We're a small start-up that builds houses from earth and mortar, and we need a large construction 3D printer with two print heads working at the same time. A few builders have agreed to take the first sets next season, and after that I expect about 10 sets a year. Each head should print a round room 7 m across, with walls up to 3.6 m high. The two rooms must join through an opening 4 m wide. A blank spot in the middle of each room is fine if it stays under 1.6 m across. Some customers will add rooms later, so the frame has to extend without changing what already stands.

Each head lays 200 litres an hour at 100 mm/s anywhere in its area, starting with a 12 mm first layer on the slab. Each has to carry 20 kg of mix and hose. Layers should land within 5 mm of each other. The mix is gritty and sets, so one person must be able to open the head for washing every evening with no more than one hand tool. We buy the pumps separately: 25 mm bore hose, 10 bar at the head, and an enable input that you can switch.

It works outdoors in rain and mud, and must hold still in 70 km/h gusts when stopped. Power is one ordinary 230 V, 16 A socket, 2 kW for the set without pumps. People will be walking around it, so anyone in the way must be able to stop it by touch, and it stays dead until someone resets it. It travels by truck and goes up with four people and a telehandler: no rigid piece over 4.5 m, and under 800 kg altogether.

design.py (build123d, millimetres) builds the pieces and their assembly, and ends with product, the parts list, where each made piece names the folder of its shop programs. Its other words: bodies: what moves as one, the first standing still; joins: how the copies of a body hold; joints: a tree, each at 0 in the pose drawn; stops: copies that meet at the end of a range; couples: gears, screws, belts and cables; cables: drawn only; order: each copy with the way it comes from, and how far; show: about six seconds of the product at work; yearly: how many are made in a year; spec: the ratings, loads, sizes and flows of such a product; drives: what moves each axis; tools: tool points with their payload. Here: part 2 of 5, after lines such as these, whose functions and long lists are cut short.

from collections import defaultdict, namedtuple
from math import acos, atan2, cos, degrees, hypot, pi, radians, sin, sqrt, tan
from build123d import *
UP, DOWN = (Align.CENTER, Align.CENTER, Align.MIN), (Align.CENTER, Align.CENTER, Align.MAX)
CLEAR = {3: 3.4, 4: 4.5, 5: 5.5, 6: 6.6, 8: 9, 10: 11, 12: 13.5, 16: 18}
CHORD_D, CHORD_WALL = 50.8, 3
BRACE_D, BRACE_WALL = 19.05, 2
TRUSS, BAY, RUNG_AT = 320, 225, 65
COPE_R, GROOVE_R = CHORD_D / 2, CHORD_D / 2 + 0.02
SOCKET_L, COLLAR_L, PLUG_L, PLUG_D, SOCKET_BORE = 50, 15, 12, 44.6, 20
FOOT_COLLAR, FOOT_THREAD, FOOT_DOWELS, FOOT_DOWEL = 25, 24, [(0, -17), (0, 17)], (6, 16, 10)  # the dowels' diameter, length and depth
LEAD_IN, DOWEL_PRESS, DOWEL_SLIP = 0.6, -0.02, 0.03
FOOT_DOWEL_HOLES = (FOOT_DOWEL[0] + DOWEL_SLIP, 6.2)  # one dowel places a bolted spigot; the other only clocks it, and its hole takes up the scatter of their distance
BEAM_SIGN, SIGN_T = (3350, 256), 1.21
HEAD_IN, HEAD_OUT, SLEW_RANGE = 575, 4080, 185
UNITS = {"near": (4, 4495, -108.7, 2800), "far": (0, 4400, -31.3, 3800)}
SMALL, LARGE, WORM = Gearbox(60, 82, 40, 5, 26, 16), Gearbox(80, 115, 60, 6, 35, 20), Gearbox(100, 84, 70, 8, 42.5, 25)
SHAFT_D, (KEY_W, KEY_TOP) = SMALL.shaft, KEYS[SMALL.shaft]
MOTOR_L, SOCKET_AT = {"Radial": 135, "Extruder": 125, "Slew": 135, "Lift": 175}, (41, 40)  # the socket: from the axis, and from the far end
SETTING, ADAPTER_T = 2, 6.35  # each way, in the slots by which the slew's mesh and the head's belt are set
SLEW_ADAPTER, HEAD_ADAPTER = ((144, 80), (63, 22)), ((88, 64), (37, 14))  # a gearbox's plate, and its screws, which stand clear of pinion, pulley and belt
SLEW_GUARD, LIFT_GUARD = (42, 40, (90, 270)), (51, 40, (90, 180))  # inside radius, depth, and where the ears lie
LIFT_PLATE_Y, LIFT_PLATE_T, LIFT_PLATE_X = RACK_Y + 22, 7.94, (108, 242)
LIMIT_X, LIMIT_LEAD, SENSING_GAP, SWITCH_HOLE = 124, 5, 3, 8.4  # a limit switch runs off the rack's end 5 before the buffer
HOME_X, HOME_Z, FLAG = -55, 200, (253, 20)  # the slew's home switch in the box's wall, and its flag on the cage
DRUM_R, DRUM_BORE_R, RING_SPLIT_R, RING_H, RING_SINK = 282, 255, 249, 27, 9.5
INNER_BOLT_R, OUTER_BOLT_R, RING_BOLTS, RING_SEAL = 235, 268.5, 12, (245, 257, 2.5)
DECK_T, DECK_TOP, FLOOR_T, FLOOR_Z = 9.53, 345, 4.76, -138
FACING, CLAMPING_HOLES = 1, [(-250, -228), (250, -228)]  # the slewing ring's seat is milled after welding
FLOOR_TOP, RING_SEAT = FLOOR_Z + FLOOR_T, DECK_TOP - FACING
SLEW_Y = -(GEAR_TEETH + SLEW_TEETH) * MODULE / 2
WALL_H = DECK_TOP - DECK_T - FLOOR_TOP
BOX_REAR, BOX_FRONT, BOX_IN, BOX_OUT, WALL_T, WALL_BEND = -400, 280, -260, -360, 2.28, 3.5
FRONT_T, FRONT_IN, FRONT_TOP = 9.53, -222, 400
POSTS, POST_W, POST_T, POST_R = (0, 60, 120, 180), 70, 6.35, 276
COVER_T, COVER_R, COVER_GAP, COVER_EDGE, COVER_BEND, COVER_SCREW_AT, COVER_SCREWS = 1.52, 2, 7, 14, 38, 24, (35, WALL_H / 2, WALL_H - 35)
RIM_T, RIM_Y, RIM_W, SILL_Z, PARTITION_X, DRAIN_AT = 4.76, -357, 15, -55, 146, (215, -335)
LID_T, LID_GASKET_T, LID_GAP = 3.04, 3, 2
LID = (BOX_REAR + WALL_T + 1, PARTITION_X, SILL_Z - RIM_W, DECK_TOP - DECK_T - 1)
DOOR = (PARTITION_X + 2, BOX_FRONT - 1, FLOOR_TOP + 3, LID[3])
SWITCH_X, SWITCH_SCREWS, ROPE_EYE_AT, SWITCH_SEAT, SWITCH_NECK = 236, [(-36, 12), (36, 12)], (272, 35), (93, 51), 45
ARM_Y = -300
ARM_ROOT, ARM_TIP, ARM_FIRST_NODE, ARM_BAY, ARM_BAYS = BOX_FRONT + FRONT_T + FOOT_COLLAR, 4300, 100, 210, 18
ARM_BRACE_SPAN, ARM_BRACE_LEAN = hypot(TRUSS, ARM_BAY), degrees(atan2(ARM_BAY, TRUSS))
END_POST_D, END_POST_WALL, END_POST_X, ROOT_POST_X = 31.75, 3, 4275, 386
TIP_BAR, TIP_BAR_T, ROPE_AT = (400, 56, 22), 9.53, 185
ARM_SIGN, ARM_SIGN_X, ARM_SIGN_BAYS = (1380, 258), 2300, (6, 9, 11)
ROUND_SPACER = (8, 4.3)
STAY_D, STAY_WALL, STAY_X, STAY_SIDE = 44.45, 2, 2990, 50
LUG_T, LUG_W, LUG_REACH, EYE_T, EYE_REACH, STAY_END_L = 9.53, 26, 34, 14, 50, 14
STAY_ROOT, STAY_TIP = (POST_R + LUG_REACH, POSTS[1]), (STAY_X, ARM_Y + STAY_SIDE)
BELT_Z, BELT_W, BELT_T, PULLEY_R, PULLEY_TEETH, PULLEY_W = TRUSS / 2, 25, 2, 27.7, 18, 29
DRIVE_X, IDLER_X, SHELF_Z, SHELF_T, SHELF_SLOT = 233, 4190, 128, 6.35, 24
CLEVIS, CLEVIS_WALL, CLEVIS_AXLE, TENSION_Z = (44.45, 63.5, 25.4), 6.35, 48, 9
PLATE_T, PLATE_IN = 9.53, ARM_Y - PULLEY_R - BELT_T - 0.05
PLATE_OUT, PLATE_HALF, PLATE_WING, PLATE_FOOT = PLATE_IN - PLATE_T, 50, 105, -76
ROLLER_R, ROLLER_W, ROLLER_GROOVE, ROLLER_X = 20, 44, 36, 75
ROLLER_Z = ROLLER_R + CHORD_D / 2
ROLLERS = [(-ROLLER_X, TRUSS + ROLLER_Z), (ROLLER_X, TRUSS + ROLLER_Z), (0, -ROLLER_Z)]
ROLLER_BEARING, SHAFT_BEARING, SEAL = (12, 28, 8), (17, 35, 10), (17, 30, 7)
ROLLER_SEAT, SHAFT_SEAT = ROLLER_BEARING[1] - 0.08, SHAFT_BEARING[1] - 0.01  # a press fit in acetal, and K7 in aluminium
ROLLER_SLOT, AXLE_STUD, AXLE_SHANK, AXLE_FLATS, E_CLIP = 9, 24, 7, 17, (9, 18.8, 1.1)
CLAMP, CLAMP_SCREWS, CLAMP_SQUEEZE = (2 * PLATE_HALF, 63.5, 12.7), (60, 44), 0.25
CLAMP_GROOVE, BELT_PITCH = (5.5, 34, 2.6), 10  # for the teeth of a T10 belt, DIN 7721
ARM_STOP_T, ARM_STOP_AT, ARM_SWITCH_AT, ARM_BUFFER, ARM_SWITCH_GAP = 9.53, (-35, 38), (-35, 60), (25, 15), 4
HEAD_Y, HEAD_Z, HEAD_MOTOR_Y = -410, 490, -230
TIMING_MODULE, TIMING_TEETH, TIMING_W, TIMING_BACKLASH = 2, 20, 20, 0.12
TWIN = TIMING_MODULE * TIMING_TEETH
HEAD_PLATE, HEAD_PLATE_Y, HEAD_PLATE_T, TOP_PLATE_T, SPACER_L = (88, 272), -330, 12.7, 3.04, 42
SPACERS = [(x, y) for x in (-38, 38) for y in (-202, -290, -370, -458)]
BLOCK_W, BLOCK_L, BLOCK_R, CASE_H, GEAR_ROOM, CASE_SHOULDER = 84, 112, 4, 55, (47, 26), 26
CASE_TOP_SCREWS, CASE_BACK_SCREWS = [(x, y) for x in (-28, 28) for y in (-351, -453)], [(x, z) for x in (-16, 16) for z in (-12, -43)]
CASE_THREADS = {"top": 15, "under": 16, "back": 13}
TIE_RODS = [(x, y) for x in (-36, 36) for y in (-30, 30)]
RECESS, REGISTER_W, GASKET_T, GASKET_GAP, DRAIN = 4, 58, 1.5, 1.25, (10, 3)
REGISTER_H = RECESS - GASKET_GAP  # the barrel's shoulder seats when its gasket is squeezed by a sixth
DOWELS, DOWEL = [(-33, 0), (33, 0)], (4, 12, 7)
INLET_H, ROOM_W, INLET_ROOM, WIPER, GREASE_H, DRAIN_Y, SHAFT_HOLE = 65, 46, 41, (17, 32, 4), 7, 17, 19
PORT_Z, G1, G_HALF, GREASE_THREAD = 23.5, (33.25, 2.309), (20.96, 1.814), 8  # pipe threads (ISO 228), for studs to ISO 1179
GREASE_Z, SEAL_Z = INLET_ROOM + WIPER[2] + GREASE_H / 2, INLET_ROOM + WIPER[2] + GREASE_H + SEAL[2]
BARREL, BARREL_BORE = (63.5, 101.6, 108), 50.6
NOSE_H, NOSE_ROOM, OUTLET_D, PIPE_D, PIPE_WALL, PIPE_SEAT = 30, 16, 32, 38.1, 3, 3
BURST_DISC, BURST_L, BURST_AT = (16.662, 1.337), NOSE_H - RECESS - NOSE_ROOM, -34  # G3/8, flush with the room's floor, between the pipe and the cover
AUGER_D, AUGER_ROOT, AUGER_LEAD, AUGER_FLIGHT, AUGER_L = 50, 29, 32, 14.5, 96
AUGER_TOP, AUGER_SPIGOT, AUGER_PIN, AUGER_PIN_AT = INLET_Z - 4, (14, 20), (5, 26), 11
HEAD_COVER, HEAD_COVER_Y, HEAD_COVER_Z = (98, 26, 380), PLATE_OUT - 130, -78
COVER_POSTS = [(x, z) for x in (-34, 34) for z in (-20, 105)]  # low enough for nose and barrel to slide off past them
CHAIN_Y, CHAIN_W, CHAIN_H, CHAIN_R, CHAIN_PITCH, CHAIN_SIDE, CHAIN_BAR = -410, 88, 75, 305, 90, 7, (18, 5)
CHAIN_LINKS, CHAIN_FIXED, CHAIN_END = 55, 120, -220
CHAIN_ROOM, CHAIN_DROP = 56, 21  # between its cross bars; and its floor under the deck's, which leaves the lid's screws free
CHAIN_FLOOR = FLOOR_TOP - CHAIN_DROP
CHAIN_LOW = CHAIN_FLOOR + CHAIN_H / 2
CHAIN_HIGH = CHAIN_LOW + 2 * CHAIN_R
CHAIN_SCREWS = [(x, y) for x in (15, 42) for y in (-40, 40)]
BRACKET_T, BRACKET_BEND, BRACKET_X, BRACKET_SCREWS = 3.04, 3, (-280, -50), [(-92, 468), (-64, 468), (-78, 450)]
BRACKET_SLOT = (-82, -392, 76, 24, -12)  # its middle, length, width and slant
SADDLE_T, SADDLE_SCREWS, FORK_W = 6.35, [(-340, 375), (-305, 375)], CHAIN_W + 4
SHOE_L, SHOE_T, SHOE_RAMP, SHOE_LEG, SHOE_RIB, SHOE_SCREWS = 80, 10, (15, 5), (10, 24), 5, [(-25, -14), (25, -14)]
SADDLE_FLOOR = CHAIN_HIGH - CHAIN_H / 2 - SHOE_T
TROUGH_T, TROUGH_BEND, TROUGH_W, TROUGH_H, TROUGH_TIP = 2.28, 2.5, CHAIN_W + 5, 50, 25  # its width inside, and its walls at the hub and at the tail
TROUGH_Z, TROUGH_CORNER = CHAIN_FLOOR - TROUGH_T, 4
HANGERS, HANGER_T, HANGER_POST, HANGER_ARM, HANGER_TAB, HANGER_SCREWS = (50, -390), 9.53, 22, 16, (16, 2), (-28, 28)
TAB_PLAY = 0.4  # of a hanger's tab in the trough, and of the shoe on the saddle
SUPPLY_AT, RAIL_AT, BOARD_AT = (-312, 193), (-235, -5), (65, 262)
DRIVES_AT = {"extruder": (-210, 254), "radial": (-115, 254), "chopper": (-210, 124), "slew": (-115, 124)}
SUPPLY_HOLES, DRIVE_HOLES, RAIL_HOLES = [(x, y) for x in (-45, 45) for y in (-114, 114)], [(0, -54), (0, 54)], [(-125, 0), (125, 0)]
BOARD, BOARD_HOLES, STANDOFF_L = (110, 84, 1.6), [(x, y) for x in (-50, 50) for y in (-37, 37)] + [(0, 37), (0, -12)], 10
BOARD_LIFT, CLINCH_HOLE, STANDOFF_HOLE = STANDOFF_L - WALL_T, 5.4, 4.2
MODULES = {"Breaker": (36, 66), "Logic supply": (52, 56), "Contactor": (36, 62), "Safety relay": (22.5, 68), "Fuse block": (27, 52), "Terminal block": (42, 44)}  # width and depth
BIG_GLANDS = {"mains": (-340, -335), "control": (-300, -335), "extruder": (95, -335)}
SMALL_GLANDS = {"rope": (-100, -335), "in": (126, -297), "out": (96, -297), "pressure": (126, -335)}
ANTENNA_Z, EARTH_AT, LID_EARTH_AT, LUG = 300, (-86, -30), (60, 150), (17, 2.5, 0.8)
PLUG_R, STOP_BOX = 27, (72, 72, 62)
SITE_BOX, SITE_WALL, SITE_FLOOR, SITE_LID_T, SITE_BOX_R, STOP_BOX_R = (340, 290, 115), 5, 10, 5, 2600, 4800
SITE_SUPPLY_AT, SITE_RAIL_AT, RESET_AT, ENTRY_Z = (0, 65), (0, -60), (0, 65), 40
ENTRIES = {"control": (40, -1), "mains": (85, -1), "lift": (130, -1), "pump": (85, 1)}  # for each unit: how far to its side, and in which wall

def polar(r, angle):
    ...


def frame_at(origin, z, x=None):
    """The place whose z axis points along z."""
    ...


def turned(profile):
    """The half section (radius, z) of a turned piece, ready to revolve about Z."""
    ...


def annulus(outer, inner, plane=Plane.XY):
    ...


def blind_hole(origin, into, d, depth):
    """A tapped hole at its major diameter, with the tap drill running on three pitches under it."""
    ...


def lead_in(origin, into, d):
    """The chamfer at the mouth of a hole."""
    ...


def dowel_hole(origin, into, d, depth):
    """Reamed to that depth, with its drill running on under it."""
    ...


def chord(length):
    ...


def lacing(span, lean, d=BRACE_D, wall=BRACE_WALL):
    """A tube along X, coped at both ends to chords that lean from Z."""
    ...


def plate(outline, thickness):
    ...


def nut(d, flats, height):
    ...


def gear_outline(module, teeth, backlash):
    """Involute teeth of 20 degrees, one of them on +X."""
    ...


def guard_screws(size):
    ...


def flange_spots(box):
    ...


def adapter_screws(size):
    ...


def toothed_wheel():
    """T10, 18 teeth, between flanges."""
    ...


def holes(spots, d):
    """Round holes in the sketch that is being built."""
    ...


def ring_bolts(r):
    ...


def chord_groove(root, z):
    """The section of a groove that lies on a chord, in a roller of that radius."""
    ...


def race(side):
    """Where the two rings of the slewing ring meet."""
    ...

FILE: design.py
def make_slewing_seal():
    """Its foot is pressed into the outer ring, and its lip lies on the inner one."""
    (inner, outer, height), (foot, _) = RING_SEAL, race(1)[-1]
    with BuildPart() as seal:
        revolve(turned([(foot + 0.04, RING_H - 5), (foot + 0.04, RING_H), (outer, RING_H), (outer - 1, RING_H + height), (inner + 3, RING_H + height), (inner, RING_H + 0.6), (inner, RING_H + 0.02),
                        (foot - 2, RING_H + 1), (foot - 2, RING_H - 5)]), Axis.Z)
    return seal.part


def deck_outline(bore_r=DRUM_BORE_R):
    """The drum's ring, with the root box's plan beside it."""
    with BuildSketch() as outline:
        Circle(DRUM_R)
        Polygon((BOX_REAR, BOX_OUT), (BOX_FRONT, BOX_OUT), (BOX_FRONT, FRONT_IN - 4), (225, -165), (-225, -165), (-300, BOX_IN + 6), (BOX_REAR, BOX_IN + 6), align=None)
        Circle(bore_r, mode=Mode.SUBTRACT)
    return outline.sketch


def make_top_deck():
    with BuildPart() as deck:
        extrude(deck_outline(), DECK_T)
        with Locations((0, 0, DECK_T)):
            Cylinder(DRUM_R + 1, FACING, align=DOWN, mode=Mode.SUBTRACT)
        with Locations(*ring_bolts(OUTER_BOLT_R)):
            Hole(8 / 2)
        with Locations(*CLAMPING_HOLES):
            Hole(CLEAR[10] / 2)
    return deck.part


def slots(spots, d, play):
    """Holes that are drawn out along Y by that much each way."""
    with BuildSketch() as cuts, Locations(*spots):
        SlotCenterToCenter(2 * play, d, rotation=90)
    return cuts.sketch


def gearbox_seat(box):
    with BuildSketch() as seat:
        Circle(box.pilot / 2 + 0.15)
        add(holes(flange_spots(box), CLEAR[box.screw]))
    return seat.sketch


def adapter_window(box):
    """What lets the shaft and the heads of a gearbox's screws through the plate that its adapter slides on."""
    width = round(sqrt(2) * box.r + 2 * box.screw)
    with BuildSketch() as window:
        RectangleRounded(width, width + 2 * SETTING, box.screw)
    return window.sketch


SWITCH_AT, ROPE_EYE = (SWITCH_X, ARM_Y - ROPE_AT), polar(*ROPE_EYE_AT)


def make_bottom_deck():
    """With a seat for the rope switch, which reaches round the hose."""
    front, outer = BOX_FRONT - 1, SWITCH_AT[1] - 22
    rear, inner, neck = front - SWITCH_SEAT[0], outer + SWITCH_SEAT[1], front - SWITCH_NECK
    with BuildSketch() as seat:
        Polygon((neck, BOX_OUT), (neck, inner), (rear, inner), (rear, outer), (front, outer), (front, BOX_OUT), align=None)
        fillet([v for v in seat.vertices() if v.Y < BOX_OUT - 1], 8)
    with BuildPart() as deck:
        with BuildSketch():
            add(deck_outline())
            add(seat.sketch)
            add([Pos(0, SLEW_Y) * adapter_window(LARGE), slots(about((0, SLEW_Y), adapter_screws(SLEW_ADAPTER)), CLEAR[LARGE.screw], SETTING)], mode=Mode.SUBTRACT)
            guard = [(y, SLEW_Y + x) for x, y in guard_screws(SLEW_GUARD)]
            for spots, d in ((BIG_GLANDS.values(), 16), (SMALL_GLANDS.values(), 12), ([DRAIN_AT], 8), ([ROPE_EYE, *guard, *about(SWITCH_AT, SWITCH_SCREWS)], 4)):
                add(holes(spots, d), mode=Mode.SUBTRACT)
        extrude(amount=FLOOR_T)
    return deck.part


def folded(line, thickness, radius, width):
    """Sheet whose middle follows that line in XY, bent to that inside radius, from z = 0 up."""
    with BuildPart() as sheet:
        with BuildSketch():
            with BuildLine():
                FilletPolyline(*line, radius=radius + thickness / 2)
            trace(line_width=thickness)
        extrude(amount=width, dir=(0, 0, 1))
    return sheet.part


def about(centre, spots):
    return [(centre[0] + x, centre[1] + y) for x, y in spots]


WALL_LINE = [(BOX_REAR + WALL_T / 2, BOX_OUT), (BOX_REAR + WALL_T / 2, BOX_IN - WALL_T / 2), (BOX_FRONT, BOX_IN - WALL_T / 2)]
WALL_M4 = about(SUPPLY_AT, SUPPLY_HOLES) + about(RAIL_AT, RAIL_HOLES) + [spot for at in DRIVES_AT.values() for spot in about(at, DRIVE_HOLES)]
REAR_Y, HOME_Y = (BOX_IN + BOX_OUT) / 2, -round(sqrt(FLAG[0] ** 2 + (LIFT_PLATE_Y + LIFT_PLATE_T / 2) ** 2 - HOME_X ** 2) + SENSING_GAP)


def make_box_wall():
    with BuildPart() as wall:
        add(folded(WALL_LINE, WALL_T, WALL_BEND, WALL_H))
        for spots, d in ((WALL_M4, CLINCH_HOLE), (about(BOARD_AT, BOARD_HOLES), STANDOFF_HOLE), ([EARTH_AT], 4), ([(HOME_X, HOME_Z)], SWITCH_HOLE)):
            with Locations(*[Plane.XZ.offset(-BOX_IN) * Pos(x, z - FLOOR_TOP) for x, z in spots]):
                Cylinder(d / 2, 4 * WALL_T, mode=Mode.SUBTRACT)
        with Locations(Plane.YZ.offset(BOX_REAR) * Pos(REAR_Y, ANTENNA_Z - FLOOR_TOP)):
            Cylinder(CLEAR[6] / 2, 4 * WALL_T, mode=Mode.SUBTRACT)
    return wall.part


def make_front_plate():
    """X is the arm's y, Y is up."""
    with BuildPart() as front:
        with BuildSketch() as outline:
            Polygon((BOX_OUT - 2, FLOOR_Z - 8), (FRONT_IN, FLOOR_Z - 8), (FRONT_IN, DECK_TOP + 8), (ARM_Y + 12, FRONT_TOP), (BOX_OUT - 2, FRONT_TOP), align=None)
            fillet(outline.vertices(), 5)
            with Locations((ARM_Y, BELT_Z)), GridLocations(2 * PULLEY_R + BELT_T, 0, 2, 1):
                SlotOverall(BELT_W + 20, 16, rotation=90, mode=Mode.SUBTRACT)
            add(holes([(ARM_Y, 0), (ARM_Y, TRUSS)], CLEAR[12]), mode=Mode.SUBTRACT)
            for (x, y), d in zip(FOOT_DOWELS, FOOT_DOWEL_HOLES):
                add(holes([(ARM_Y + x, z + y) for z in (0, TRUSS)], d), mode=Mode.SUBTRACT)
            add(holes(SADDLE_SCREWS, 6), mode=Mode.SUBTRACT)
        extrude(amount=FRONT_T)
    return front.part


def make_drum_post():
    with BuildPart() as bar:
        with BuildSketch():
            Rectangle(POST_W, WALL_H, align=(Align.CENTER, Align.MIN))
            add(holes([(side * COVER_SCREW_AT, z) for side in (-1, 1) for z in COVER_SCREWS], 5), mode=Mode.SUBTRACT)
        extrude(amount=POST_T)
    return bar.part


def on_post(side, along, out):
    """A point by the post 30 degrees to that side of +X: along it toward the cover's middle, and out from the axis."""
    return tuple(Vector(out, -side * along).rotate(Axis.Z, side * 30))[:2]


COVER_LINE = [on_post(side, along, POST_R + COVER_T / 2) for side, along in ((-1, COVER_EDGE), (-1, COVER_BEND), (1, COVER_BEND), (1, COVER_EDGE))]


def cover_screws(out):
    return [frame_at((*on_post(side, COVER_SCREW_AT, out), z - COVER_GAP), (*polar(1, side * 30), 0)) for side in (-1, 1) for z in COVER_SCREWS]


def make_drum_cover():
    with BuildPart() as cover:
        add(folded(COVER_LINE, COVER_T, COVER_R, WALL_H - 2 * COVER_GAP))
        with Locations(*cover_screws(POST_R)):
            Cylinder(CLEAR[5] / 2, 4 * COVER_T, mode=Mode.SUBTRACT)
    return cover.part


def panel(edges, inset=0):
    """X along the arm, Y up."""
    left, right, low, high = edges
    with BuildSketch() as outline, Locations(((left + right) / 2, (low + high) / 2)):
        RectangleRounded(right - left - 2 * inset, high - low - 2 * inset, 4)
    return outline.sketch


def spread(start, end, count):
    """Evenly from the middle of one edge of the rim to that of the other."""
    return [start + RIM_W / 2 + (end - start - RIM_W) * k / (count - 1) for k in range(count)]


LID_SCREWS = [(x, z) for i, x in enumerate(spread(*LID[:2], 4)) for k, z in enumerate(spread(*LID[2:], 3)) if i in (0, 3) or k != 1]
DOOR_SCREWS = [(x, z) for x in spread(*DOOR[:2], 2) for z in spread(*LID[2:], 3)]
RADIAL_SOCKET_Z = SHELF_Z - SMALL.length - MOTOR_L["Radial"] + SOCKET_AT[1]
PASSAGE_Z = RADIAL_SOCKET_Z + 75  # the gland in the partition stands clear of the radial servo's plug


def make_box_rim():
    """The box's outer face, welded from behind so that the lid lies flat; its sill keeps the lid's screws above the chain."""
    with BuildPart() as rim:
        with BuildSketch():
            with Locations((BOX_REAR + WALL_T, FLOOR_TOP)):
                Rectangle(BOX_FRONT - BOX_REAR - WALL_T, WALL_H, align=Align.MIN)
            add([panel(LID, RIM_W), panel(DOOR, RIM_W), holes(LID_SCREWS + DOOR_SCREWS, 4)], mode=Mode.SUBTRACT)
        extrude(amount=RIM_T)
    return rim.part


def make_partition():
    """It keeps the rain that comes in with the belt away from the electrics. X is the arm's y, Y is up."""
    with BuildPart() as wall:
        with BuildSketch():
            with Locations((RIM_Y + RIM_T, FLOOR_TOP)):
                Rectangle(BOX_IN - WALL_T - RIM_Y - RIM_T, WALL_H, align=Align.MIN)
            add(holes([(ARM_Y, PASSAGE_Z)], 16.4), mode=Mode.SUBTRACT)
        extrude(amount=WALL_T)
    return wall.part


def make_box_lid():
    with BuildPart() as lid:
        with BuildSketch():
            add(panel(LID))
            add([holes(LID_SCREWS, CLEAR[4]), holes([LID_EARTH_AT], 4)], mode=Mode.SUBTRACT)
        extrude(amount=LID_T)
    return lid.part


def make_lid_gasket():
    """Closed-cell EPDM; spacers in its holes hold the squeeze at a third."""
    with BuildPart() as gasket:
        with BuildSketch():
            add(panel(LID))
            add([panel(LID, RIM_W), holes(LID_SCREWS, ROUND_SPACER[0] + 0.2)], mode=Mode.SUBTRACT)
        extrude(amount=LID_GASKET_T)
    return gasket.part


def make_belt_door():
    with BuildPart() as door:
        with BuildSketch():
            add(panel(DOOR))
            add(holes(DOOR_SCREWS, CLEAR[4]), mode=Mode.SUBTRACT)
        extrude(amount=COVER_T)
    return door.part


def make_motor_shelf():
    with BuildPart() as shelf:
        with BuildSketch():
            Polygon((DRIVE_X - 42, BOX_IN - WALL_T), (DRIVE_X - 42, ARM_Y - 38), (BOX_FRONT, ARM_Y - 38), (BOX_FRONT, BOX_IN - WALL_T - 8), (BOX_FRONT - 8, BOX_IN - WALL_T), align=None)
            add(Pos(DRIVE_X, ARM_Y) * gearbox_seat(SMALL), mode=Mode.SUBTRACT)
            # the servo's shaft leaves by this slot, as the box is too low to let it down past the shelf
            with Locations((DRIVE_X, ARM_Y)):
                Rectangle(SHELF_SLOT, 50, align=(Align.CENTER, Align.MAX), mode=Mode.SUBTRACT)
        extrude(amount=SHELF_T, dir=(0, 0, 1))
    return shelf.part


def lug(foot, reach):
    """Stands on x = 0, with the stay's bolt at x = reach."""
    with BuildPart() as ear:
        with BuildSketch():
            Polygon((0, -foot / 2), (reach, -13), (reach, 13), (0, foot / 2), align=None)
            with Locations((reach, 0)):
                Circle(19)
                Circle(12.2 / 2, mode=Mode.SUBTRACT)
        extrude(amount=LUG_T)
    return ear.part


def make_hub_lug():
    return lug(LUG_W, LUG_REACH)


def make_chain_saddle():
    """A fork that keeps the chain's upper run in line, and carries it on a shoe. X is the arm's y, Y is up."""
    left, right, top = CHAIN_Y - FORK_W / 2, CHAIN_Y + FORK_W / 2, CHAIN_HIGH + CHAIN_H / 2 + 8
    with BuildPart() as saddle:
        with BuildSketch() as outline:
            Polygon((ARM_Y + 12, DECK_TOP + 14), (ARM_Y + 12, FRONT_TOP), (right + 22, CHAIN_HIGH - 45), (right + 22, top), (right, top), (right, SADDLE_FLOOR), (left, SADDLE_FLOOR),
                    (left, top - 20), (left - 16, top - 20), (left - 16, SADDLE_FLOOR - 16), (BOX_OUT, DECK_TOP + 14), align=None)
            fillet(outline.vertices(), 3)
            add([holes(SADDLE_SCREWS, CLEAR[6]), holes(about((CHAIN_Y, SADDLE_FLOOR), SHOE_SCREWS), 4)], mode=Mode.SUBTRACT)
        extrude(amount=SADDLE_T, dir=(0, 0, 1))
    return saddle.part


def make_saddle_shoe():
    """The wearing piece that the chain glides on. It straddles the fork's floor, y = 0, with its leg on the saddle's front, z = 0."""
    (ramp, drop), (leg, depth), half, slot = SHOE_RAMP, SHOE_LEG, (FORK_W - TAB_PLAY) / 2, SADDLE_T + TAB_PLAY
    with BuildPart() as shoe:
        with BuildSketch(Plane.ZY):
            Polygon((-SHOE_L / 2, 0), (-slot - SHOE_RIB, 0), (-slot - SHOE_RIB, -SHOE_RIB), (-slot - LEAD_IN, -SHOE_RIB), (-slot, LEAD_IN - SHOE_RIB), (-slot, 0), (0, 0), (0, LEAD_IN - depth), (LEAD_IN, -depth),
                    (leg, -depth), (leg, 0), (SHOE_L / 2, 0), (SHOE_L / 2, SHOE_T - drop), (SHOE_L / 2 - ramp, SHOE_T), (ramp - SHOE_L / 2, SHOE_T), (-SHOE_L / 2, SHOE_T - drop), align=None)
        extrude(amount=half, both=True)
        # its sides clear the fork's round corners
        with BuildSketch():
            Polygon((half - 3, -depth), (half, -depth), (half, 3), (half - 3, 0), align=None)
            mirror(about=Plane.YZ)
        extrude(amount=SHOE_L / 2, both=True, mode=Mode.SUBTRACT)
        with Locations(*SHOE_SCREWS):
            Hole(CLEAR[4] / 2)
    return shoe.part

def make_trough_hanger():
    """Welded under the deck's edge; its tab places the trough. X is the arm's y, Y is up."""
    tip, post, under = CHAIN_Y - TROUGH_W / 2 - TROUGH_T, BOX_OUT + HANGER_POST, TROUGH_Z - HANGER_ARM
    with BuildPart() as hanger:
        with BuildSketch() as outline:
            Polygon((tip, under), (post, under), (post, FLOOR_Z), (BOX_OUT, FLOOR_Z), (BOX_OUT, TROUGH_Z), (tip, TROUGH_Z), align=None)
            fillet([v for v in outline.vertices() if v.Y < FLOOR_Z - 1], 4)
            with Locations((CHAIN_Y, TROUGH_Z)):
                Rectangle(*HANGER_TAB, align=(Align.CENTER, Align.MIN))
            chamfer([v for v in outline.vertices() if v.X < BOX_OUT - 1 and v.Y > TROUGH_Z + 1], LEAD_IN)
        extrude(amount=HANGER_T)
        with Locations(*[frame_at((CHAIN_Y + y, TROUGH_Z, HANGER_T / 2), (0, 1, 0)) for y in HANGER_SCREWS]):
            Hole(5 / 2)
    return hanger.part


# ---------------------------------------------------------------- electrics

def flanged_box(width, length, depth, spots, fins):
    with BuildPart() as unit:
        Box(width, length, 2, align=UP)
        with Locations(*spots):
            Hole(CLEAR[4] / 2)
        Box(width, length - 24, depth, align=UP)
        with Locations((0, 0, depth)), GridLocations(8, 0, fins, 1):
            Box(3, length - 50, 4, mode=Mode.SUBTRACT)
    return unit.part


def make_power_supply():
    return flanged_box(115, 240, 41, SUPPLY_HOLES, 11)


def make_servo_drive():
    return flanged_box(76, 118, 34, DRIVE_HOLES, 7)


def make_din_rail():
    """EN 60715, 35 x 7.5."""
    with BuildPart() as hat:
        with BuildSketch(Plane.YZ):
            Polygon((-13.5, 0), (13.5, 0), (13.5, 6.5), (17.5, 6.5), (17.5, 7.5), (12.5, 7.5), (12.5, 1), (-12.5, 1), (-12.5, 7.5), (-17.5, 7.5), (-17.5, 6.5), (-13.5, 6.5), align=None)
        extrude(amount=135, both=True)
        with Locations(*RAIL_HOLES):
            Hole(CLEAR[4] / 2)
    return hat.part


def rail_module(name):
    width, depth = MODULES[name]
    with BuildPart() as module:
        with Locations((0, 0, 2)):
            Box(width, 86, 0.7 * depth, align=UP)
            Box(width, 45, depth, align=UP)
        Box(width, 35, 7.5, align=UP, mode=Mode.SUBTRACT)
    return module.part


def make_motion_board():
    with BuildPart() as board:
        with BuildSketch():
            RectangleRounded(*BOARD[:2], 3)
            add(holes(BOARD_HOLES, 3.2), mode=Mode.SUBTRACT)
        extrude(amount=BOARD[2])
    return board.part


def make_stop_box():
    with BuildPart() as box:
        with BuildSketch():
            RectangleRounded(*STOP_BOX[:2], 6)
        extrude(amount=STOP_BOX[2])
        revolve(turned([(r, STOP_BOX[2] + z) for r, z in ((0, 0), (15, 0), (15, 10), (9, 10), (9, 18), (20, 18), (20, 24), (14, 30), (0, 32))]), Axis.Z)
    return box.part


SITE_M4 = [(x + SITE_SUPPLY_AT[0], y + SITE_SUPPLY_AT[1]) for y, x in SUPPLY_HOLES] + about(SITE_RAIL_AT, RAIL_HOLES)
SITE_LID_SCREWS = [(x * (SITE_BOX[0] / 2 - 9), y * (SITE_BOX[1] / 2 - 9)) for x in (-1, 1) for y in (-1, 1)]
SIDES = {"near": -1, "far": 1}


def entry(x, wall):
    """A place on the outside of the site box's front (-1) or rear wall."""
    return frame_at((x, wall * SITE_BOX[1] / 2, ENTRY_Z), (0, wall, 0))


CONNECTORS, MAINS_ENTRY = [entry(side * x, wall) for side in SIDES.values() for x, wall in ENTRIES.values()], entry(0, 1)


def make_site_box():
    length, width, height = SITE_BOX
    with BuildPart() as box:
        with BuildSketch():
            RectangleRounded(length, width, 8)
        extrude(amount=height)
        with BuildSketch(Plane.XY.offset(SITE_FLOOR)):
            Rectangle(length - 2 * SITE_WALL, width - 2 * SITE_WALL)
            add(holes(SITE_LID_SCREWS, 16), mode=Mode.SUBTRACT)
        extrude(amount=height, mode=Mode.SUBTRACT)
        with Locations(*[(x, y, SITE_FLOOR) for x, y in SITE_M4]):
            Hole(4 / 2, 8)
        with Locations(*[(x, y, height) for x, y in SITE_LID_SCREWS]):
            Hole(4 / 2, 10)
        for spots, d in ((CONNECTORS, 20), ([MAINS_ENTRY], 16)):
            with Locations(*spots):
                Hole(d / 2, SITE_WALL + 1)
    return box.part


def make_site_lid():
    with BuildPart() as lid:
        with BuildSketch():
            RectangleRounded(*SITE_BOX[:2], 8)
            add([holes(SITE_LID_SCREWS, CLEAR[4]), holes([RESET_AT], 22)], mode=Mode.SUBTRACT)
        extrude(amount=SITE_LID_T)
    return lid.part


CONNECTOR_L, RESET_L = (12, 62), 30  # inside and outside the wall


def make_connector():
    """A socket for the wall at z = 0, with its keyed plug in it."""
    inside, outside = CONNECTOR_L
    with BuildPart() as body:
        revolve(turned([(0, -inside), (10, -inside), (10, 0), (11, 0), (11, 12), (14, 12), (14, 28), (11.5, 28), (11.5, 50), (7, outside), (0, outside)]), Axis.Z)
        add(nut(18, 25, 4))
    return body.part


def make_reset_button():
    with BuildPart() as button:
        revolve(turned([(0, -RESET_L), (11, -RESET_L), (11, 0), (14.5, 0), (14.5, 10), (11, 10), (11, 8), (0, 8)]), Axis.Z)
    return button.part


def make_mains_plug():
    """IEC 60309, 16 A; the lead enters at z = 0."""
    with BuildPart() as plug:
        revolve(turned([(0, 0), (10, 0), (13, 22), (24, 40), (24, 58), (PLUG_R, 58), (PLUG_R, 88), (21.75, 88), (21.75, 125), (0, 125)]), Axis.Z)
    return plug.part


def make_earth_lug():
    """A ring on z = 0, with its crimp barrel toward +X."""
    length, r, thickness = LUG
    with BuildPart() as lug_:
        with BuildSketch():
            Circle(4)
            Rectangle(length - 5, r, align=(Align.MIN, Align.CENTER))
            Circle(4.3 / 2, mode=Mode.SUBTRACT)
        extrude(amount=thickness)
        with Locations(Plane.YZ.offset(length) * Pos(0, r + 0.1)):
            Cylinder(r, length - 7, align=DOWN)
    return lug_.part


def make_rope_eye():
    with BuildPart() as eye:
        revolve(turned([(0, -4.5), (2, -4.5), (2, 0), (5, 0), (4, 4), (0, 4)]), Axis.Z)
        with Locations(Plane.XZ * Pos(0, 10)):
            Torus(6.5, 1.75)
    return eye.part


def make_antenna():
    with BuildPart() as stub_antenna:
        revolve(turned([(0, -10), (3, -10), (3, 0), (5.5, 0), (5.5, 14), (4.5, 16), (3.5, 48), (0, 50)]), Axis.Z)
    return stub_antenna.part


def make_rope_switch():
    with BuildPart() as switch:
        Box(86, 36, 5, align=UP)
        with Locations(*SWITCH_SCREWS):
            Hole(CLEAR[4] / 2)
        with BuildSketch():
            RectangleRounded(58, 36, 4)
        extrude(amount=42)
        with Locations(Plane.YZ * Pos(0, 30)):
            Cylinder(7, 52, align=UP)
    return switch.part


# ---------------------------------------------------------------- arm

def make_arm_chord():
    return chord(ARM_TIP - ARM_ROOT - SOCKET_L)


def make_arm_brace():
    return lacing(ARM_BRACE_SPAN, ARM_BRACE_LEAN)


def make_root_post():
    return lacing(TRUSS, 0, END_POST_D, END_POST_WALL)


def make_end_post():
    with BuildPart() as post:
        add(make_root_post())
        with GridLocations(2 * TENSION_Z, 0, 2, 1):
            Hole(CLEAR[6] / 2)
    return post.part


def make_tip_bar():
    length, middle, end = (v / 2 for v in TIP_BAR)
    with BuildPart() as bar:
        with BuildSketch() as outline:
            Polygon((-length, -end), (-middle, -middle), (middle, -middle), (length, -end), (length, end), (middle, middle), (-middle, middle), (-length, end), align=None)
            fillet(outline.vertices(), 8)
            add(holes([(-ROPE_AT, 0), (0, 0), (ROPE_AT, 0)], 9), mode=Mode.SUBTRACT)
        extrude(amount=TIP_BAR_T)
    return bar.part


def make_arm_lug():
    return lug(90, STAY_SIDE - CHORD_D / 2)


def make_arm_stop():
    """X is the arm's y and Y is up, both from the lower chord's axis."""
    with BuildPart() as stop:
        with BuildSketch():
            Polygon((-22, 0), (-50, 26), (-50, 74), (-22, 74), (10, 20), (0, 0), align=None)
            Circle(COPE_R, mode=Mode.SUBTRACT)
            add(holes([ARM_STOP_AT], 6), mode=Mode.SUBTRACT)
            add(holes([ARM_SWITCH_AT], SWITCH_HOLE), mode=Mode.SUBTRACT)
        extrude(amount=ARM_STOP_T, dir=(0, 0, 1))
    return stop.part


def arm_node(k):
    return ARM_ROOT + ARM_FIRST_NODE + k * ARM_BAY, TRUSS * (1 - k % 2)


SIGN_BOLT_OFFSET = (BRACE_D + ROUND_SPACER[0] + 0.2) / 2 / cos(radians(ARM_BRACE_LEAN))
ARM_SIGN_BOLTS = [(arm_node(b)[0] + ARM_BAY * f + side * SIGN_BOLT_OFFSET, arm_node(b)[1] + (arm_node(b + 1)[1] - arm_node(b)[1]) * f)
                  for b in ARM_SIGN_BAYS for f, side in ((0.22, 1), (0.78, -1))]


def make_arm_sign():
    with BuildPart() as sign:
        with BuildSketch():
            with Locations((ARM_SIGN_X, TRUSS / 2)):
                RectangleRounded(*ARM_SIGN, 8)
            add(holes(ARM_SIGN_BOLTS, CLEAR[4]), mode=Mode.SUBTRACT)
        extrude(amount=SIGN_T)
    return sign.part


def make_tube_plug():
    """Its flange bears on the chord's end, z = 0."""
    bore = CHORD_D / 2 - CHORD_WALL
    with BuildPart() as plug:
        revolve(turned([(0, 0), (bore - 2, 0), (bore - 2, -14), (bore - 0.5, -14), (bore + 0.04, -12), (bore + 0.04, 0), (CHORD_D / 2, 0), (CHORD_D / 2, 2), (CHORD_D / 2 - 2, 4), (0, 4)]), Axis.Z)
    return plug.part


STAY_LINE = Vector(STAY_TIP) - Vector(polar(*STAY_ROOT))
STAY_L = round(STAY_LINE.length - 2 * (EYE_REACH + STAY_END_L))
STAY_PLUG_R = STAY_D / 2 - STAY_WALL - 0.1
STAY_END = [(6, 0), (11, 0), (STAY_D / 2, 4 - STAY_END_L), (STAY_D / 2, -STAY_END_L), (STAY_PLUG_R, -STAY_END_L), (STAY_PLUG_R, 1 - STAY_END_L - PLUG_L), (STAY_PLUG_R - 1, -STAY_END_L - PLUG_L), (6, -STAY_END_L - PLUG_L)]


def make_stay():
    return plate(annulus(STAY_D, STAY_D - 2 * STAY_WALL), STAY_L)


def make_stay_end():
    with BuildPart() as end:
        revolve(turned(STAY_END), Axis.Z)
    return end.part


def make_eye_bolt():
    """DIN 444, M12 x 80: the eye on the origin about Z, the shank along X."""
    with BuildPart() as bolt:
        Cylinder(12.5, EYE_T)
        with Locations(Plane.YZ):
            Cylinder(6, 80, align=UP)
        Hole(12.1 / 2)
    return bolt.part


def make_idler_clevis():
    """A channel with its back on x = 0, its legs toward +X, and the idler's bolt along Z."""
    height, legs, width = CLEVIS
    with BuildPart() as clevis:
        Box(legs, width, height, align=(Align.MIN, Align.CENTER, Align.CENTER))
        with Locations((CLEVIS_WALL, 0, 0)):
            Box(legs, width, height - 2 * CLEVIS_WALL, align=(Align.MIN, Align.CENTER, Align.CENTER), mode=Mode.SUBTRACT)
        with Locations((CLEVIS_AXLE, 0, 0)):
            Hole(10.2 / 2)
        with Locations(Plane.YZ), GridLocations(0, 2 * TENSION_Z, 1, 2):
            Cylinder(6 / 2, 3 * CLEVIS_WALL, mode=Mode.SUBTRACT)
    return clevis.part


def make_idler_hub():
    half, wheel = CLEVIS[0] / 2 - CLEVIS_WALL - 0.02, PULLEY_W / 2 + 0.05
    with BuildPart() as hub:
        revolve(turned([(5.05, -half), (12, -half), (12, -wheel), (9, -wheel), (9, wheel), (12, wheel), (12, half), (5.05, half)]), Axis.Z)
    return hub.part


def make_idler_wheel():
    with BuildPart() as wheel:
        add(toothed_wheel())
        Hole(9.03)
    return wheel.part


# ---------------------------------------------------------------- cable chain

def chain_bend(head):
    """The x at which the chain rises from its trough."""
    return (CHAIN_FIXED + head + CHAIN_END + pi * CHAIN_R - CHAIN_LINKS * CHAIN_PITCH) / 2


def chain_pivots(head):
    """The pins of the chain in XZ, from the hub round the bend and over the saddle to the carriage."""
    # The upper run is drawn level, without the camber and sag that it has
    end, bend = head + CHAIN_END, chain_bend(head)
    with BuildLine() as path:
        Line((CHAIN_FIXED, CHAIN_LOW), (bend, CHAIN_LOW))
        ThreePointArc((bend, CHAIN_LOW), (bend - CHAIN_R, CHAIN_LOW + CHAIN_R), (bend, CHAIN_HIGH))
        Line((bend, CHAIN_HIGH), (end, CHAIN_HIGH))
    pivots = [path.wire() @ (k / CHAIN_LINKS) for k in range(CHAIN_LINKS + 1)]
    return pivots if pivots[0].Y < pivots[-1].Y else pivots[::-1]


def chain_parts(unit):
    """The pins of the loop, which is fast to the hub, and of the run, which the carriage draws over the saddle."""
    pivots = chain_pivots(UNITS[unit][3])
    split = max(k for k, p in enumerate(pivots) if p.X < BOX_FRONT - CHAIN_PITCH / 2)
    return pivots[:split + 1], pivots[split:]


def chain_anchor(unit, run):
    """Where an end bracket is screwed on: x, the face's height, and the depth of its threads."""
    return (UNITS[unit][3] + CHAIN_END, CHAIN_HIGH + CHAIN_H / 2, -14) if run else (CHAIN_FIXED, CHAIN_FLOOR, 14)


def cable_chain(unit, run):
    """X along the arm, Y up, Z across."""
    pivots, (end, face, depth) = chain_parts(unit)[run], chain_anchor(unit, run)
    links = [Pos((a + b) / 2) * Rot(0, 0, degrees(atan2(b.Y - a.Y, b.X - a.X))) for a, b in zip(pivots, pivots[1:])]
    with BuildSketch() as cheek:
        with Locations(*links):
            RectangleRounded(CHAIN_PITCH - 3, CHAIN_H, 6)
        with Locations(*pivots[1:-1]):
            Circle(0.4 * CHAIN_H)
    with BuildSketch() as bars:
        with Locations(*links), GridLocations(0, CHAIN_ROOM + CHAIN_BAR[1], 1, 2):
            Rectangle(*CHAIN_BAR)
    with BuildPart() as chain:
        for z in (-CHAIN_W / 2, CHAIN_W / 2 - CHAIN_SIDE):
            extrude(Pos(0, 0, z) * cheek.sketch, CHAIN_SIDE, dir=(0, 0, 1))
        extrude(bars.sketch, (CHAIN_W - CHAIN_SIDE) / 2, dir=(0, 0, 1), both=True)
        with Locations(*[Pos(end - x, face, y) * Rot(90, 0, 0) for x, y in CHAIN_SCREWS]):
            Cylinder(4 / 2, 2 * abs(depth), mode=Mode.SUBTRACT)
    return chain.part


TROUGH_REAR = round(chain_bend(HEAD_IN) - CHAIN_PITCH, -1)  # a link beyond the bend when the head is right in
TROUGH_L, TROUGH_TAPER = CHAIN_FIXED - TROUGH_REAR, HANGERS[1] - TROUGH_REAR
TROUGH_LINE = [(CHAIN_Y + side * (TROUGH_W + TROUGH_T) / 2, TROUGH_Z + z) for side, z in ((-1, TROUGH_H), (-1, TROUGH_T / 2), (1, TROUGH_T / 2), (1, TROUGH_H))]


def make_chain_trough():
    """It carries the loop as this rolls back, and drains at its tail. X is the arm's y, Y is up, and Z runs along the arm from the tail."""
    top, tip = TROUGH_Z + TROUGH_H, TROUGH_Z + TROUGH_TIP
    in_floor = lambda x, y: Plane.XZ.offset(-TROUGH_Z) * Pos(CHAIN_Y + y, x - TROUGH_REAR)
    with BuildPart() as trough:
        add(folded(TROUGH_LINE, TROUGH_T, TROUGH_BEND, TROUGH_L))
        with BuildSketch(Plane.ZY.offset(-CHAIN_Y)):
            Polygon((0, top), (0, tip - TROUGH_CORNER), (TROUGH_CORNER, tip), (TROUGH_TAPER, top), align=None)
            Polygon((TROUGH_L - TROUGH_CORNER, top), (TROUGH_L, top - TROUGH_CORNER), (TROUGH_L, top), align=None)
        extrude(amount=TROUGH_W, both=True, mode=Mode.SUBTRACT)
        # The front hanger places it; the rear one's slots take up the scatter of their distance.
        for x, slack in zip(HANGERS, (0, 2 * SETTING)):
            with BuildSketch(in_floor(x, 0)):
                RectangleRounded(HANGER_TAB[0] + TAB_PLAY, HANGER_T + TAB_PLAY + slack, 0.2)
                with Locations(*[(y, 0) for y in HANGER_SCREWS]):
                    SlotCenterToCenter(slack, CLEAR[5], rotation=90) if slack else Circle(CLEAR[5] / 2)
            extrude(amount=2 * TROUGH_T, both=True, mode=Mode.SUBTRACT)
        with Locations(*[in_floor(CHAIN_FIXED - x, y) for x, y in CHAIN_SCREWS]):
            Cylinder(CLEAR[4] / 2, 4 * TROUGH_T, mode=Mode.SUBTRACT)
    return trough.part


# ---------------------------------------------------------------- carriage

CLAMP_SPOTS = [(x * CLAMP_SCREWS[0] / 2, y * CLAMP_SCREWS[1] / 2) for x in (-1, 1) for y in (-1, 1)]


def make_carriage_plate():
    """X along the arm, Y up."""
    with BuildPart() as carriage:
        with BuildSketch() as outline:
            Polygon((-PLATE_HALF, PLATE_FOOT), (PLATE_HALF, PLATE_FOOT), (PLATE_HALF, 270), (PLATE_WING, 345), (PLATE_WING, 395), (PLATE_HALF, 440), (PLATE_HALF, HEAD_Z - 1),
                    (-PLATE_WING, HEAD_Z - 1), (-PLATE_WING, 345), (-PLATE_HALF, 270), align=None)
            fillet(outline.vertices(), 8)
            add(holes(ROLLERS[:2], 10.2), mode=Mode.SUBTRACT)
            with Locations((0, -ROLLER_Z - ROLLER_SLOT / 2)):
                SlotCenterToCenter(ROLLER_SLOT + 1, 10.4, rotation=90, mode=Mode.SUBTRACT)
            for spots, d in ((about((0, HEAD_Z), CASE_BACK_SCREWS), CLEAR[6]), (about((0, BELT_Z), CLAMP_SPOTS), CLEAR[5]), (COVER_POSTS, 6), (BRACKET_SCREWS, 6)):
                add(holes(spots, d), mode=Mode.SUBTRACT)
        extrude(amount=PLATE_T)
        with Locations(frame_at((0, PLATE_FOOT, PLATE_T / 2), (0, 1, 0))):
            Cylinder(5 / 2, -PLATE_FOOT - ROLLER_Z - ROLLER_SLOT, align=UP, mode=Mode.SUBTRACT)
    return carriage.part


ROLLER_LIP = round(ROLLER_Z - sqrt(GROOVE_R ** 2 - (ROLLER_GROOVE / 2) ** 2), 1)
ROLLER_OUTSIDE = [(ROLLER_LIP - 0.5, 0), (ROLLER_LIP, 0.5)]
ROLLER_INSIDE = [(ROLLER_SEAT / 2 + 0.5, 0), (ROLLER_SEAT / 2, 0.5), (ROLLER_SEAT / 2, ROLLER_BEARING[2]), (12, ROLLER_BEARING[2])]


def make_roller():
    other = lambda half: [(r, ROLLER_W - z) for r, z in half[::-1]]
    with BuildPart() as roller:
        revolve(turned(ROLLER_OUTSIDE + other(ROLLER_OUTSIDE) + (ROLLER_INSIDE + other(ROLLER_INSIDE))[::-1]), Axis.Z)
        revolve(chord_groove(ROLLER_R, ROLLER_W / 2), Axis.Z, mode=Mode.SUBTRACT)
    return roller.part


AXLE_COLLAR = ARM_Y - PLATE_IN - ROLLER_W / 2
AXLE_GROOVE = AXLE_COLLAR + ROLLER_W + 0.05
AXLE_L = AXLE_GROOVE + 5
AXLE = [(0, -AXLE_STUD), (4, -AXLE_STUD), (5, 1 - AXLE_STUD), (5, 0), (9.5, 0), (9.5, AXLE_COLLAR - 2), (8, AXLE_COLLAR - 2), (8, AXLE_COLLAR), (6, AXLE_COLLAR),
        (6, AXLE_GROOVE), (E_CLIP[0] / 2, AXLE_GROOVE), (E_CLIP[0] / 2, AXLE_GROOVE + E_CLIP[2] + 0.05), (6, AXLE_GROOVE + E_CLIP[2] + 0.05), (6, AXLE_L - 0.6), (5.4, AXLE_L), (0, AXLE_L)]


def make_roller_axle():
    """Two flats on its collar take a spanner while the nut is run on."""
    with BuildPart() as axle:
        revolve(turned(AXLE), Axis.Z)
        with GridLocations(0, AXLE_FLATS + 4, 1, 2):
            Box(AXLE_FLATS, 4, AXLE_COLLAR, align=UP, mode=Mode.SUBTRACT)
    return axle.part


def make_e_clip():
    groove, outside, thickness = E_CLIP
    with BuildPart() as clip:
        with BuildSketch():
            add(annulus(outside, groove))
            Polygon((0, -0.42 * groove), (0.3 * outside, -0.42 * groove), (outside, -outside), (outside, outside), (0.3 * outside, 0.42 * groove), (0, 0.42 * groove), align=None, mode=Mode.SUBTRACT)
        extrude(amount=thickness)
    return clip.part


CLAMP_CHANNEL, CLAMP_TEETH = (BELT_W + 1, BELT_T - CLAMP_SQUEEZE), CLAMP[0] // BELT_PITCH


def make_belt_clamp():
    """It holds five teeth of each end of the belt."""
    with BuildPart() as clamp:
        Box(*CLAMP, align=DOWN)
        Box(CLAMP[0], *CLAMP_CHANNEL, align=DOWN, mode=Mode.SUBTRACT)
        with BuildSketch(), GridLocations(BELT_PITCH, 0, CLAMP_TEETH, 1):
            RectangleRounded(*CLAMP_GROOVE[:2], 2.4)
        extrude(amount=-CLAMP_CHANNEL[1] - CLAMP_GROOVE[2], mode=Mode.SUBTRACT)
        with Locations(*CLAMP_SPOTS):
            Hole(5 / 2)
    return clamp.part


BRACKET_TOP = CHAIN_HIGH + CHAIN_H / 2 + BRACKET_T / 2
BRACKET_OUT = CHAIN_Y - CHAIN_W / 2 - 12
BRACKET_LINE = [(PLATE_OUT - BRACKET_T / 2, 438), (PLATE_OUT - BRACKET_T / 2, BRACKET_TOP), (BRACKET_OUT, BRACKET_TOP), (BRACKET_OUT, BRACKET_TOP - 20)]


def make_chain_bracket():
    """X is the arm's y, Y is up, and Z runs along the arm from the bracket's rear end."""
    rear, front = BRACKET_X
    with BuildPart() as bracket:
        add(folded(BRACKET_LINE, BRACKET_T, BRACKET_BEND, front - rear))
        with BuildSketch(Plane.YZ.offset(PLATE_OUT + 1)):
            Polygon((430, -1), (BRACKET_TOP - 24, -1), (BRACKET_TOP - 24, 50), (430, 165), align=None)
        extrude(amount=-2 * BRACKET_T, dir=(1, 0, 0), mode=Mode.SUBTRACT)
        with Locations(*[Pos(PLATE_OUT, z, x - rear) * Rot(0, 90, 0) for x, z in BRACKET_SCREWS]):
            Cylinder(CLEAR[6] / 2, 4 * BRACKET_T, mode=Mode.SUBTRACT)
        with Locations(*[Pos(CHAIN_Y + y, BRACKET_TOP, CHAIN_END - x - rear) * Rot(90, 0, 0) for x, y in CHAIN_SCREWS]):
            Cylinder(CLEAR[4] / 2, 4 * BRACKET_T, mode=Mode.SUBTRACT)
        x, y, length, width, slant = BRACKET_SLOT
        with BuildSketch(Plane.XZ.offset(-BRACKET_TOP)), Locations((y, x - rear)):
            SlotOverall(length, width, rotation=slant)
        extrude(amount=BRACKET_T, both=True, mode=Mode.SUBTRACT)
    return bracket.part


HEAD_COVER_LINE = [(side * (HEAD_COVER[0] - COVER_T) / 2, y) for side, y in ((-1, HEAD_COVER[1]), (-1, -COVER_T / 2), (1, -COVER_T / 2), (1, HEAD_COVER[1]))]


def make_head_cover():
    with BuildPart() as cover:
        add(folded(HEAD_COVER_LINE, COVER_T, COVER_R, HEAD_COVER[2]))
        with Locations(*[Plane.XZ * Pos(x, z - HEAD_COVER_Z) for x, z in COVER_POSTS]):
            Cylinder(CLEAR[6] / 2, 4 * COVER_T, mode=Mode.SUBTRACT)
    return cover.part


# ---------------------------------------------------------------- extruder; its pieces are centred between the two screws

TWINS = [(0, TWIN / 2), (0, -TWIN / 2)]
CASE_BACK = PLATE_OUT - HEAD_Y


def from_head(spots):
    return about((0, -HEAD_Y), spots)


def head_plate_outline():
    with BuildSketch() as outline, Locations((0, HEAD_PLATE_Y - HEAD_Y)):
        RectangleRounded(*HEAD_PLATE, 8)
    return outline.sketch


def twin_slot(width):
    """Round both screws."""
    with BuildSketch() as outline:
        SlotCenterToCenter(TWIN, width, rotation=90)
    return outline.sketch


HEAD_MOTOR = (0, HEAD_MOTOR_Y - HEAD_Y)


def make_head_plate():
    with BuildPart() as head:
        extrude(head_plate_outline(), HEAD_PLATE_T)
        with Locations(*TWINS):
            Hole(SEAL[1] / 2)
            Cylinder(SHAFT_SEAT / 2, SHAFT_BEARING[2], align=UP, mode=Mode.SUBTRACT)
        extrude(Pos(*HEAD_MOTOR) * adapter_window(SMALL), HEAD_PLATE_T, mode=Mode.SUBTRACT)
        extrude(slots(about(HEAD_MOTOR, adapter_screws(HEAD_ADAPTER)), CLEAR[SMALL.screw], SETTING), HEAD_PLATE_T, mode=Mode.SUBTRACT)
        with Locations(*DOWELS):
            Hole((DOWEL[0] + DOWEL_SLIP) / 2)
        add([lead_in((x, y, 0), (0, 0, 1), d) for spots, d in ((TWINS, SHAFT_SEAT), (DOWELS, DOWEL[0] + DOWEL_SLIP)) for x, y in spots], mode=Mode.SUBTRACT)
        with Locations(*from_head(CASE_TOP_SCREWS)):
            Hole(CLEAR[6] / 2)
        with Locations(*from_head(SPACERS)):
            Hole(5 / 2)
    return head.part


def make_top_plate():
    with BuildPart() as top:
        extrude(head_plate_outline(), TOP_PLATE_T)
        with Locations(*from_head(SPACERS)):
            Hole(CLEAR[5] / 2)
    return top.part


def make_gear_case():
    """Its top is z = 0."""
    with BuildPart() as case:
        with BuildSketch(), Locations((0, -BLOCK_L / 2)):
            RectangleRounded(BLOCK_W, CASE_BACK + BLOCK_L / 2, BLOCK_R, align=(Align.CENTER, Align.MIN))
        extrude(amount=-CASE_H)
        extrude(twin_slot(GEAR_ROOM[0]), -GEAR_ROOM[1], mode=Mode.SUBTRACT)
        with Locations(*TWINS):
            Hole(CASE_SHOULDER / 2)
            Cylinder(SHAFT_SEAT / 2, GEAR_ROOM[1] + SHAFT_BEARING[2], align=DOWN, mode=Mode.SUBTRACT)
            with Locations((0, 0, -CASE_H)):
                Cylinder(SEAL[1] / 2, SEAL[2], align=UP, mode=Mode.SUBTRACT)
        add([lead_in((x, y, z), (0, 0, way_), d) for x, y in TWINS for z, way_, d in ((-GEAR_ROOM[1], -1, SHAFT_SEAT), (-CASE_H, 1, SEAL[1]))], mode=Mode.SUBTRACT)
        add([blind_hole((x, y, 0), (0, 0, -1), 6, CASE_THREADS["top"]) for x, y in from_head(CASE_TOP_SCREWS)], mode=Mode.SUBTRACT)
        add([blind_hole((x, y, -CASE_H), (0, 0, 1), 6, CASE_THREADS["under"]) for x, y in TIE_RODS], mode=Mode.SUBTRACT)
        add([blind_hole((x, CASE_BACK, z), (0, -1, 0), 6, CASE_THREADS["back"]) for x, z in CASE_BACK_SCREWS], mode=Mode.SUBTRACT)
        add([dowel_hole((x, y, z), (0, 0, way_), DOWEL[0] + DOWEL_PRESS, DOWEL[2]) for x, y in DOWELS for z, way_ in ((0, -1), (-CASE_H, 1))], mode=Mode.SUBTRACT)
    return case.part


def barrel_end(height, room):
    """A block under z = 0 that takes one end of the barrel, and the four tie rods."""
    with BuildPart() as block:
        with BuildSketch():
            RectangleRounded(BLOCK_W, BLOCK_L, BLOCK_R)
            add(holes(TIE_RODS, CLEAR[6]), mode=Mode.SUBTRACT)
        extrude(amount=-height)
        extrude(twin_slot(REGISTER_W + 0.2), -RECESS, mode=Mode.SUBTRACT)
        extrude(twin_slot(ROOM_W), -room, mode=Mode.SUBTRACT)
    return block.part


PORT_WALL = (BLOCK_W - ROOM_W) / 2

def make_inlet_block():
    """The hose comes in on -X, through the whole height of the room, and the sensor sits on +X."""
    with BuildPart() as block:
        add(barrel_end(INLET_H, INLET_ROOM))
        with Locations(*TWINS):
            Hole(SHAFT_HOLE / 2)
            Cylinder(SEAL[1] / 2, SEAL_Z, align=DOWN, mode=Mode.SUBTRACT)
            Cylinder(WIPER[1] / 2, INLET_ROOM + WIPER[2], align=DOWN, mode=Mode.SUBTRACT)
        add([lead_in((x, y, -z), (0, 0, -1), d) for x, y in TWINS for z, d in ((INLET_ROOM, WIPER[1]), (INLET_ROOM + WIPER[2], SEAL[1]))], mode=Mode.SUBTRACT)
        for side, (d, _) in ((-1, G1), (1, G_HALF)):
            with Locations(frame_at((side * BLOCK_W / 2, 0, -PORT_Z), (side, 0, 0))):
                Hole(d / 2, BLOCK_W / 2)
        with Locations(*[frame_at((BLOCK_W / 2, y, -GREASE_Z), (1, 0, 0)) for _, y in TWINS]):
            Hole(6 / 2, GREASE_THREAD)
            Hole(5 / 2, BLOCK_W / 2)
        add([dowel_hole((x, y, -INLET_H), (0, 0, 1), DOWEL[0] + DOWEL_SLIP, DOWEL[1] - DOWEL[2] + 1) for x, y in DOWELS], mode=Mode.SUBTRACT)
        with Locations(*[(0, side * DRAIN_Y, -INLET_H) for side in (-1, 1)]):
            Box(BLOCK_W, *DRAIN, align=UP, mode=Mode.SUBTRACT)
    return block.part


def make_nose():
    with BuildPart() as block:
        add(barrel_end(NOSE_H, RECESS + NOSE_ROOM))
        Hole(OUTLET_D / 2)
        with Locations((0, BURST_AT, 0)):
            Hole(BURST_DISC[0] / 2)
        with Locations((0, 0, -NOSE_H)):
            Cylinder(PIPE_D / 2 + 0.15, PIPE_SEAT, align=UP, mode=Mode.SUBTRACT)
    return block.part


def make_barrel():
    """The wearing piece: hardened, and alike at both ends. Its top is z = 0."""
    width, length, height = BARREL
    with BuildPart() as barrel:
        extrude(twin_slot(REGISTER_W), -height)
        with Locations((0, 0, -REGISTER_H)):
            Box(width, length, height - 2 * REGISTER_H, align=DOWN)
        extrude(holes(TWINS, BARREL_BORE), -height, mode=Mode.SUBTRACT)
        for x, y in TWINS:
            add([lead_in((x, y, z), (0, 0, way_), BARREL_BORE) for z, way_ in ((0, -1), (-height, 1))], mode=Mode.SUBTRACT)
    return barrel.part


def make_barrel_gasket():
    with BuildPart() as gasket:
        with BuildSketch():
            add(twin_slot(REGISTER_W - 0.4))
            add(holes(TWINS, BARREL_BORE + 0.5), mode=Mode.SUBTRACT)
        extrude(amount=GASKET_T)
    return gasket.part


def make_wiper():
    """Its back is z = 0, and its lip scrapes the shaft toward the mortar."""
    bore, outside, width = WIPER
    with BuildPart() as wiper:
        revolve(turned([(bore / 2 + 1, 0), (outside / 2, 0), (outside / 2, -width), (bore / 2 + 2, -width), (bore / 2, -width - 2), (bore / 2, -width)]), Axis.Z)
    return wiper.part


def make_shaft_seal():
    bore, outside, width = SEAL
    with BuildPart() as seal:
        revolve(turned([(outside / 2, 0), (outside / 2, width), (bore / 2 + 0.6, width), (bore / 2, 2), (bore / 2 + 1, 0.5), (bore / 2 + 2, 0.5), (bore / 2 + 2, width - 2), (outside / 2 - 2, width - 2), (outside / 2 - 2, 0)]), Axis.Z)
    return seal.part


SHAFT_FOOT = AUGER_TOP - HEAD_Z
TIMING_Z = -(GEAR_ROOM[1] + TIMING_W) / 2
TIMING_R = TIMING_MODULE * (TIMING_TEETH + 2) / 2
PULLEY_Z = HEAD_PLATE_T + 5 + PULLEY_W / 2
KEYSEAT_L = 20


def timing_profile(driven):
    """z = 0 is the gear case's top; the driven shaft goes on up to the pulley."""
    seat, spigot, tip = SHAFT_BEARING[0] / 2 + 0.006, AUGER_SPIGOT[0] / 2 - 0.02, SHAFT_FOOT - AUGER_SPIGOT[1]
    top = [(seat, SHAFT_BEARING[2] + 1), (SHAFT_D / 2 - 0.01, SHAFT_BEARING[2] + 1.5), (SHAFT_D / 2 - 0.01, PULLEY_Z + 14), (SHAFT_D / 2 - 0.6, PULLEY_Z + 14.6), (0, PULLEY_Z + 14.6)]
    return [(0, tip), (spigot - 0.6, tip), (spigot, tip + 0.6), (spigot, SHAFT_FOOT), (seat - 0.6, SHAFT_FOOT), (seat, SHAFT_FOOT + 1.6), (seat, -GEAR_ROOM[1]), (10.5, -GEAR_ROOM[1]), (10.5, TIMING_Z),
            (TIMING_R, TIMING_Z), (TIMING_R, TIMING_Z + TIMING_W), (10.5, TIMING_Z + TIMING_W), (10.5, -0.05), (seat, -0.05),
            *(top if driven else [(seat, SHAFT_BEARING[2] + 0.4), (seat - 0.6, SHAFT_BEARING[2] + 1), (0, SHAFT_BEARING[2] + 1)])]


def timing_shaft(driven):
    with BuildPart() as shaft:
        revolve(turned([(min(r, 10.5), z) for r, z in timing_profile(driven) if r != TIMING_R]), Axis.Z)
        extrude(Pos(0, 0, TIMING_Z) * gear_outline(TIMING_MODULE, TIMING_TEETH, TIMING_BACKLASH), TIMING_W)
        with Locations(Plane.YZ * Pos(0, SHAFT_FOOT - AUGER_PIN_AT)):
            Cylinder(AUGER_PIN[0] / 2, SHAFT_D, mode=Mode.SUBTRACT)
        if driven:
            with BuildSketch(Plane.YZ.offset(KEY_TOP - KEY_W)), Locations((0, PULLEY_Z)):
                SlotOverall(KEYSEAT_L, KEY_W, rotation=90)
            extrude(amount=KEY_W, mode=Mode.SUBTRACT)
    return shaft.part


def make_drive_shaft():
    return timing_shaft(True)


def make_timing_shaft():
    return timing_shaft(False)


def make_key():
    with BuildPart() as key:
        with BuildSketch():
            SlotOverall(KEYSEAT_L - 0.05, KEY_W)
        extrude(amount=KEY_W)
    return key.part


SECOND_TURN = 180 / TIMING_TEETH  # the second shaft stands half a tooth on


def flight_z(left):
    """The middle of a flight on +X: the pin's hole is in the right screw's groove, and the left flight lies in that groove between the axes."""
    return -AUGER_PIN_AT - (AUGER_LEAD * SECOND_TURN / 360 if left else AUGER_LEAD / 2)
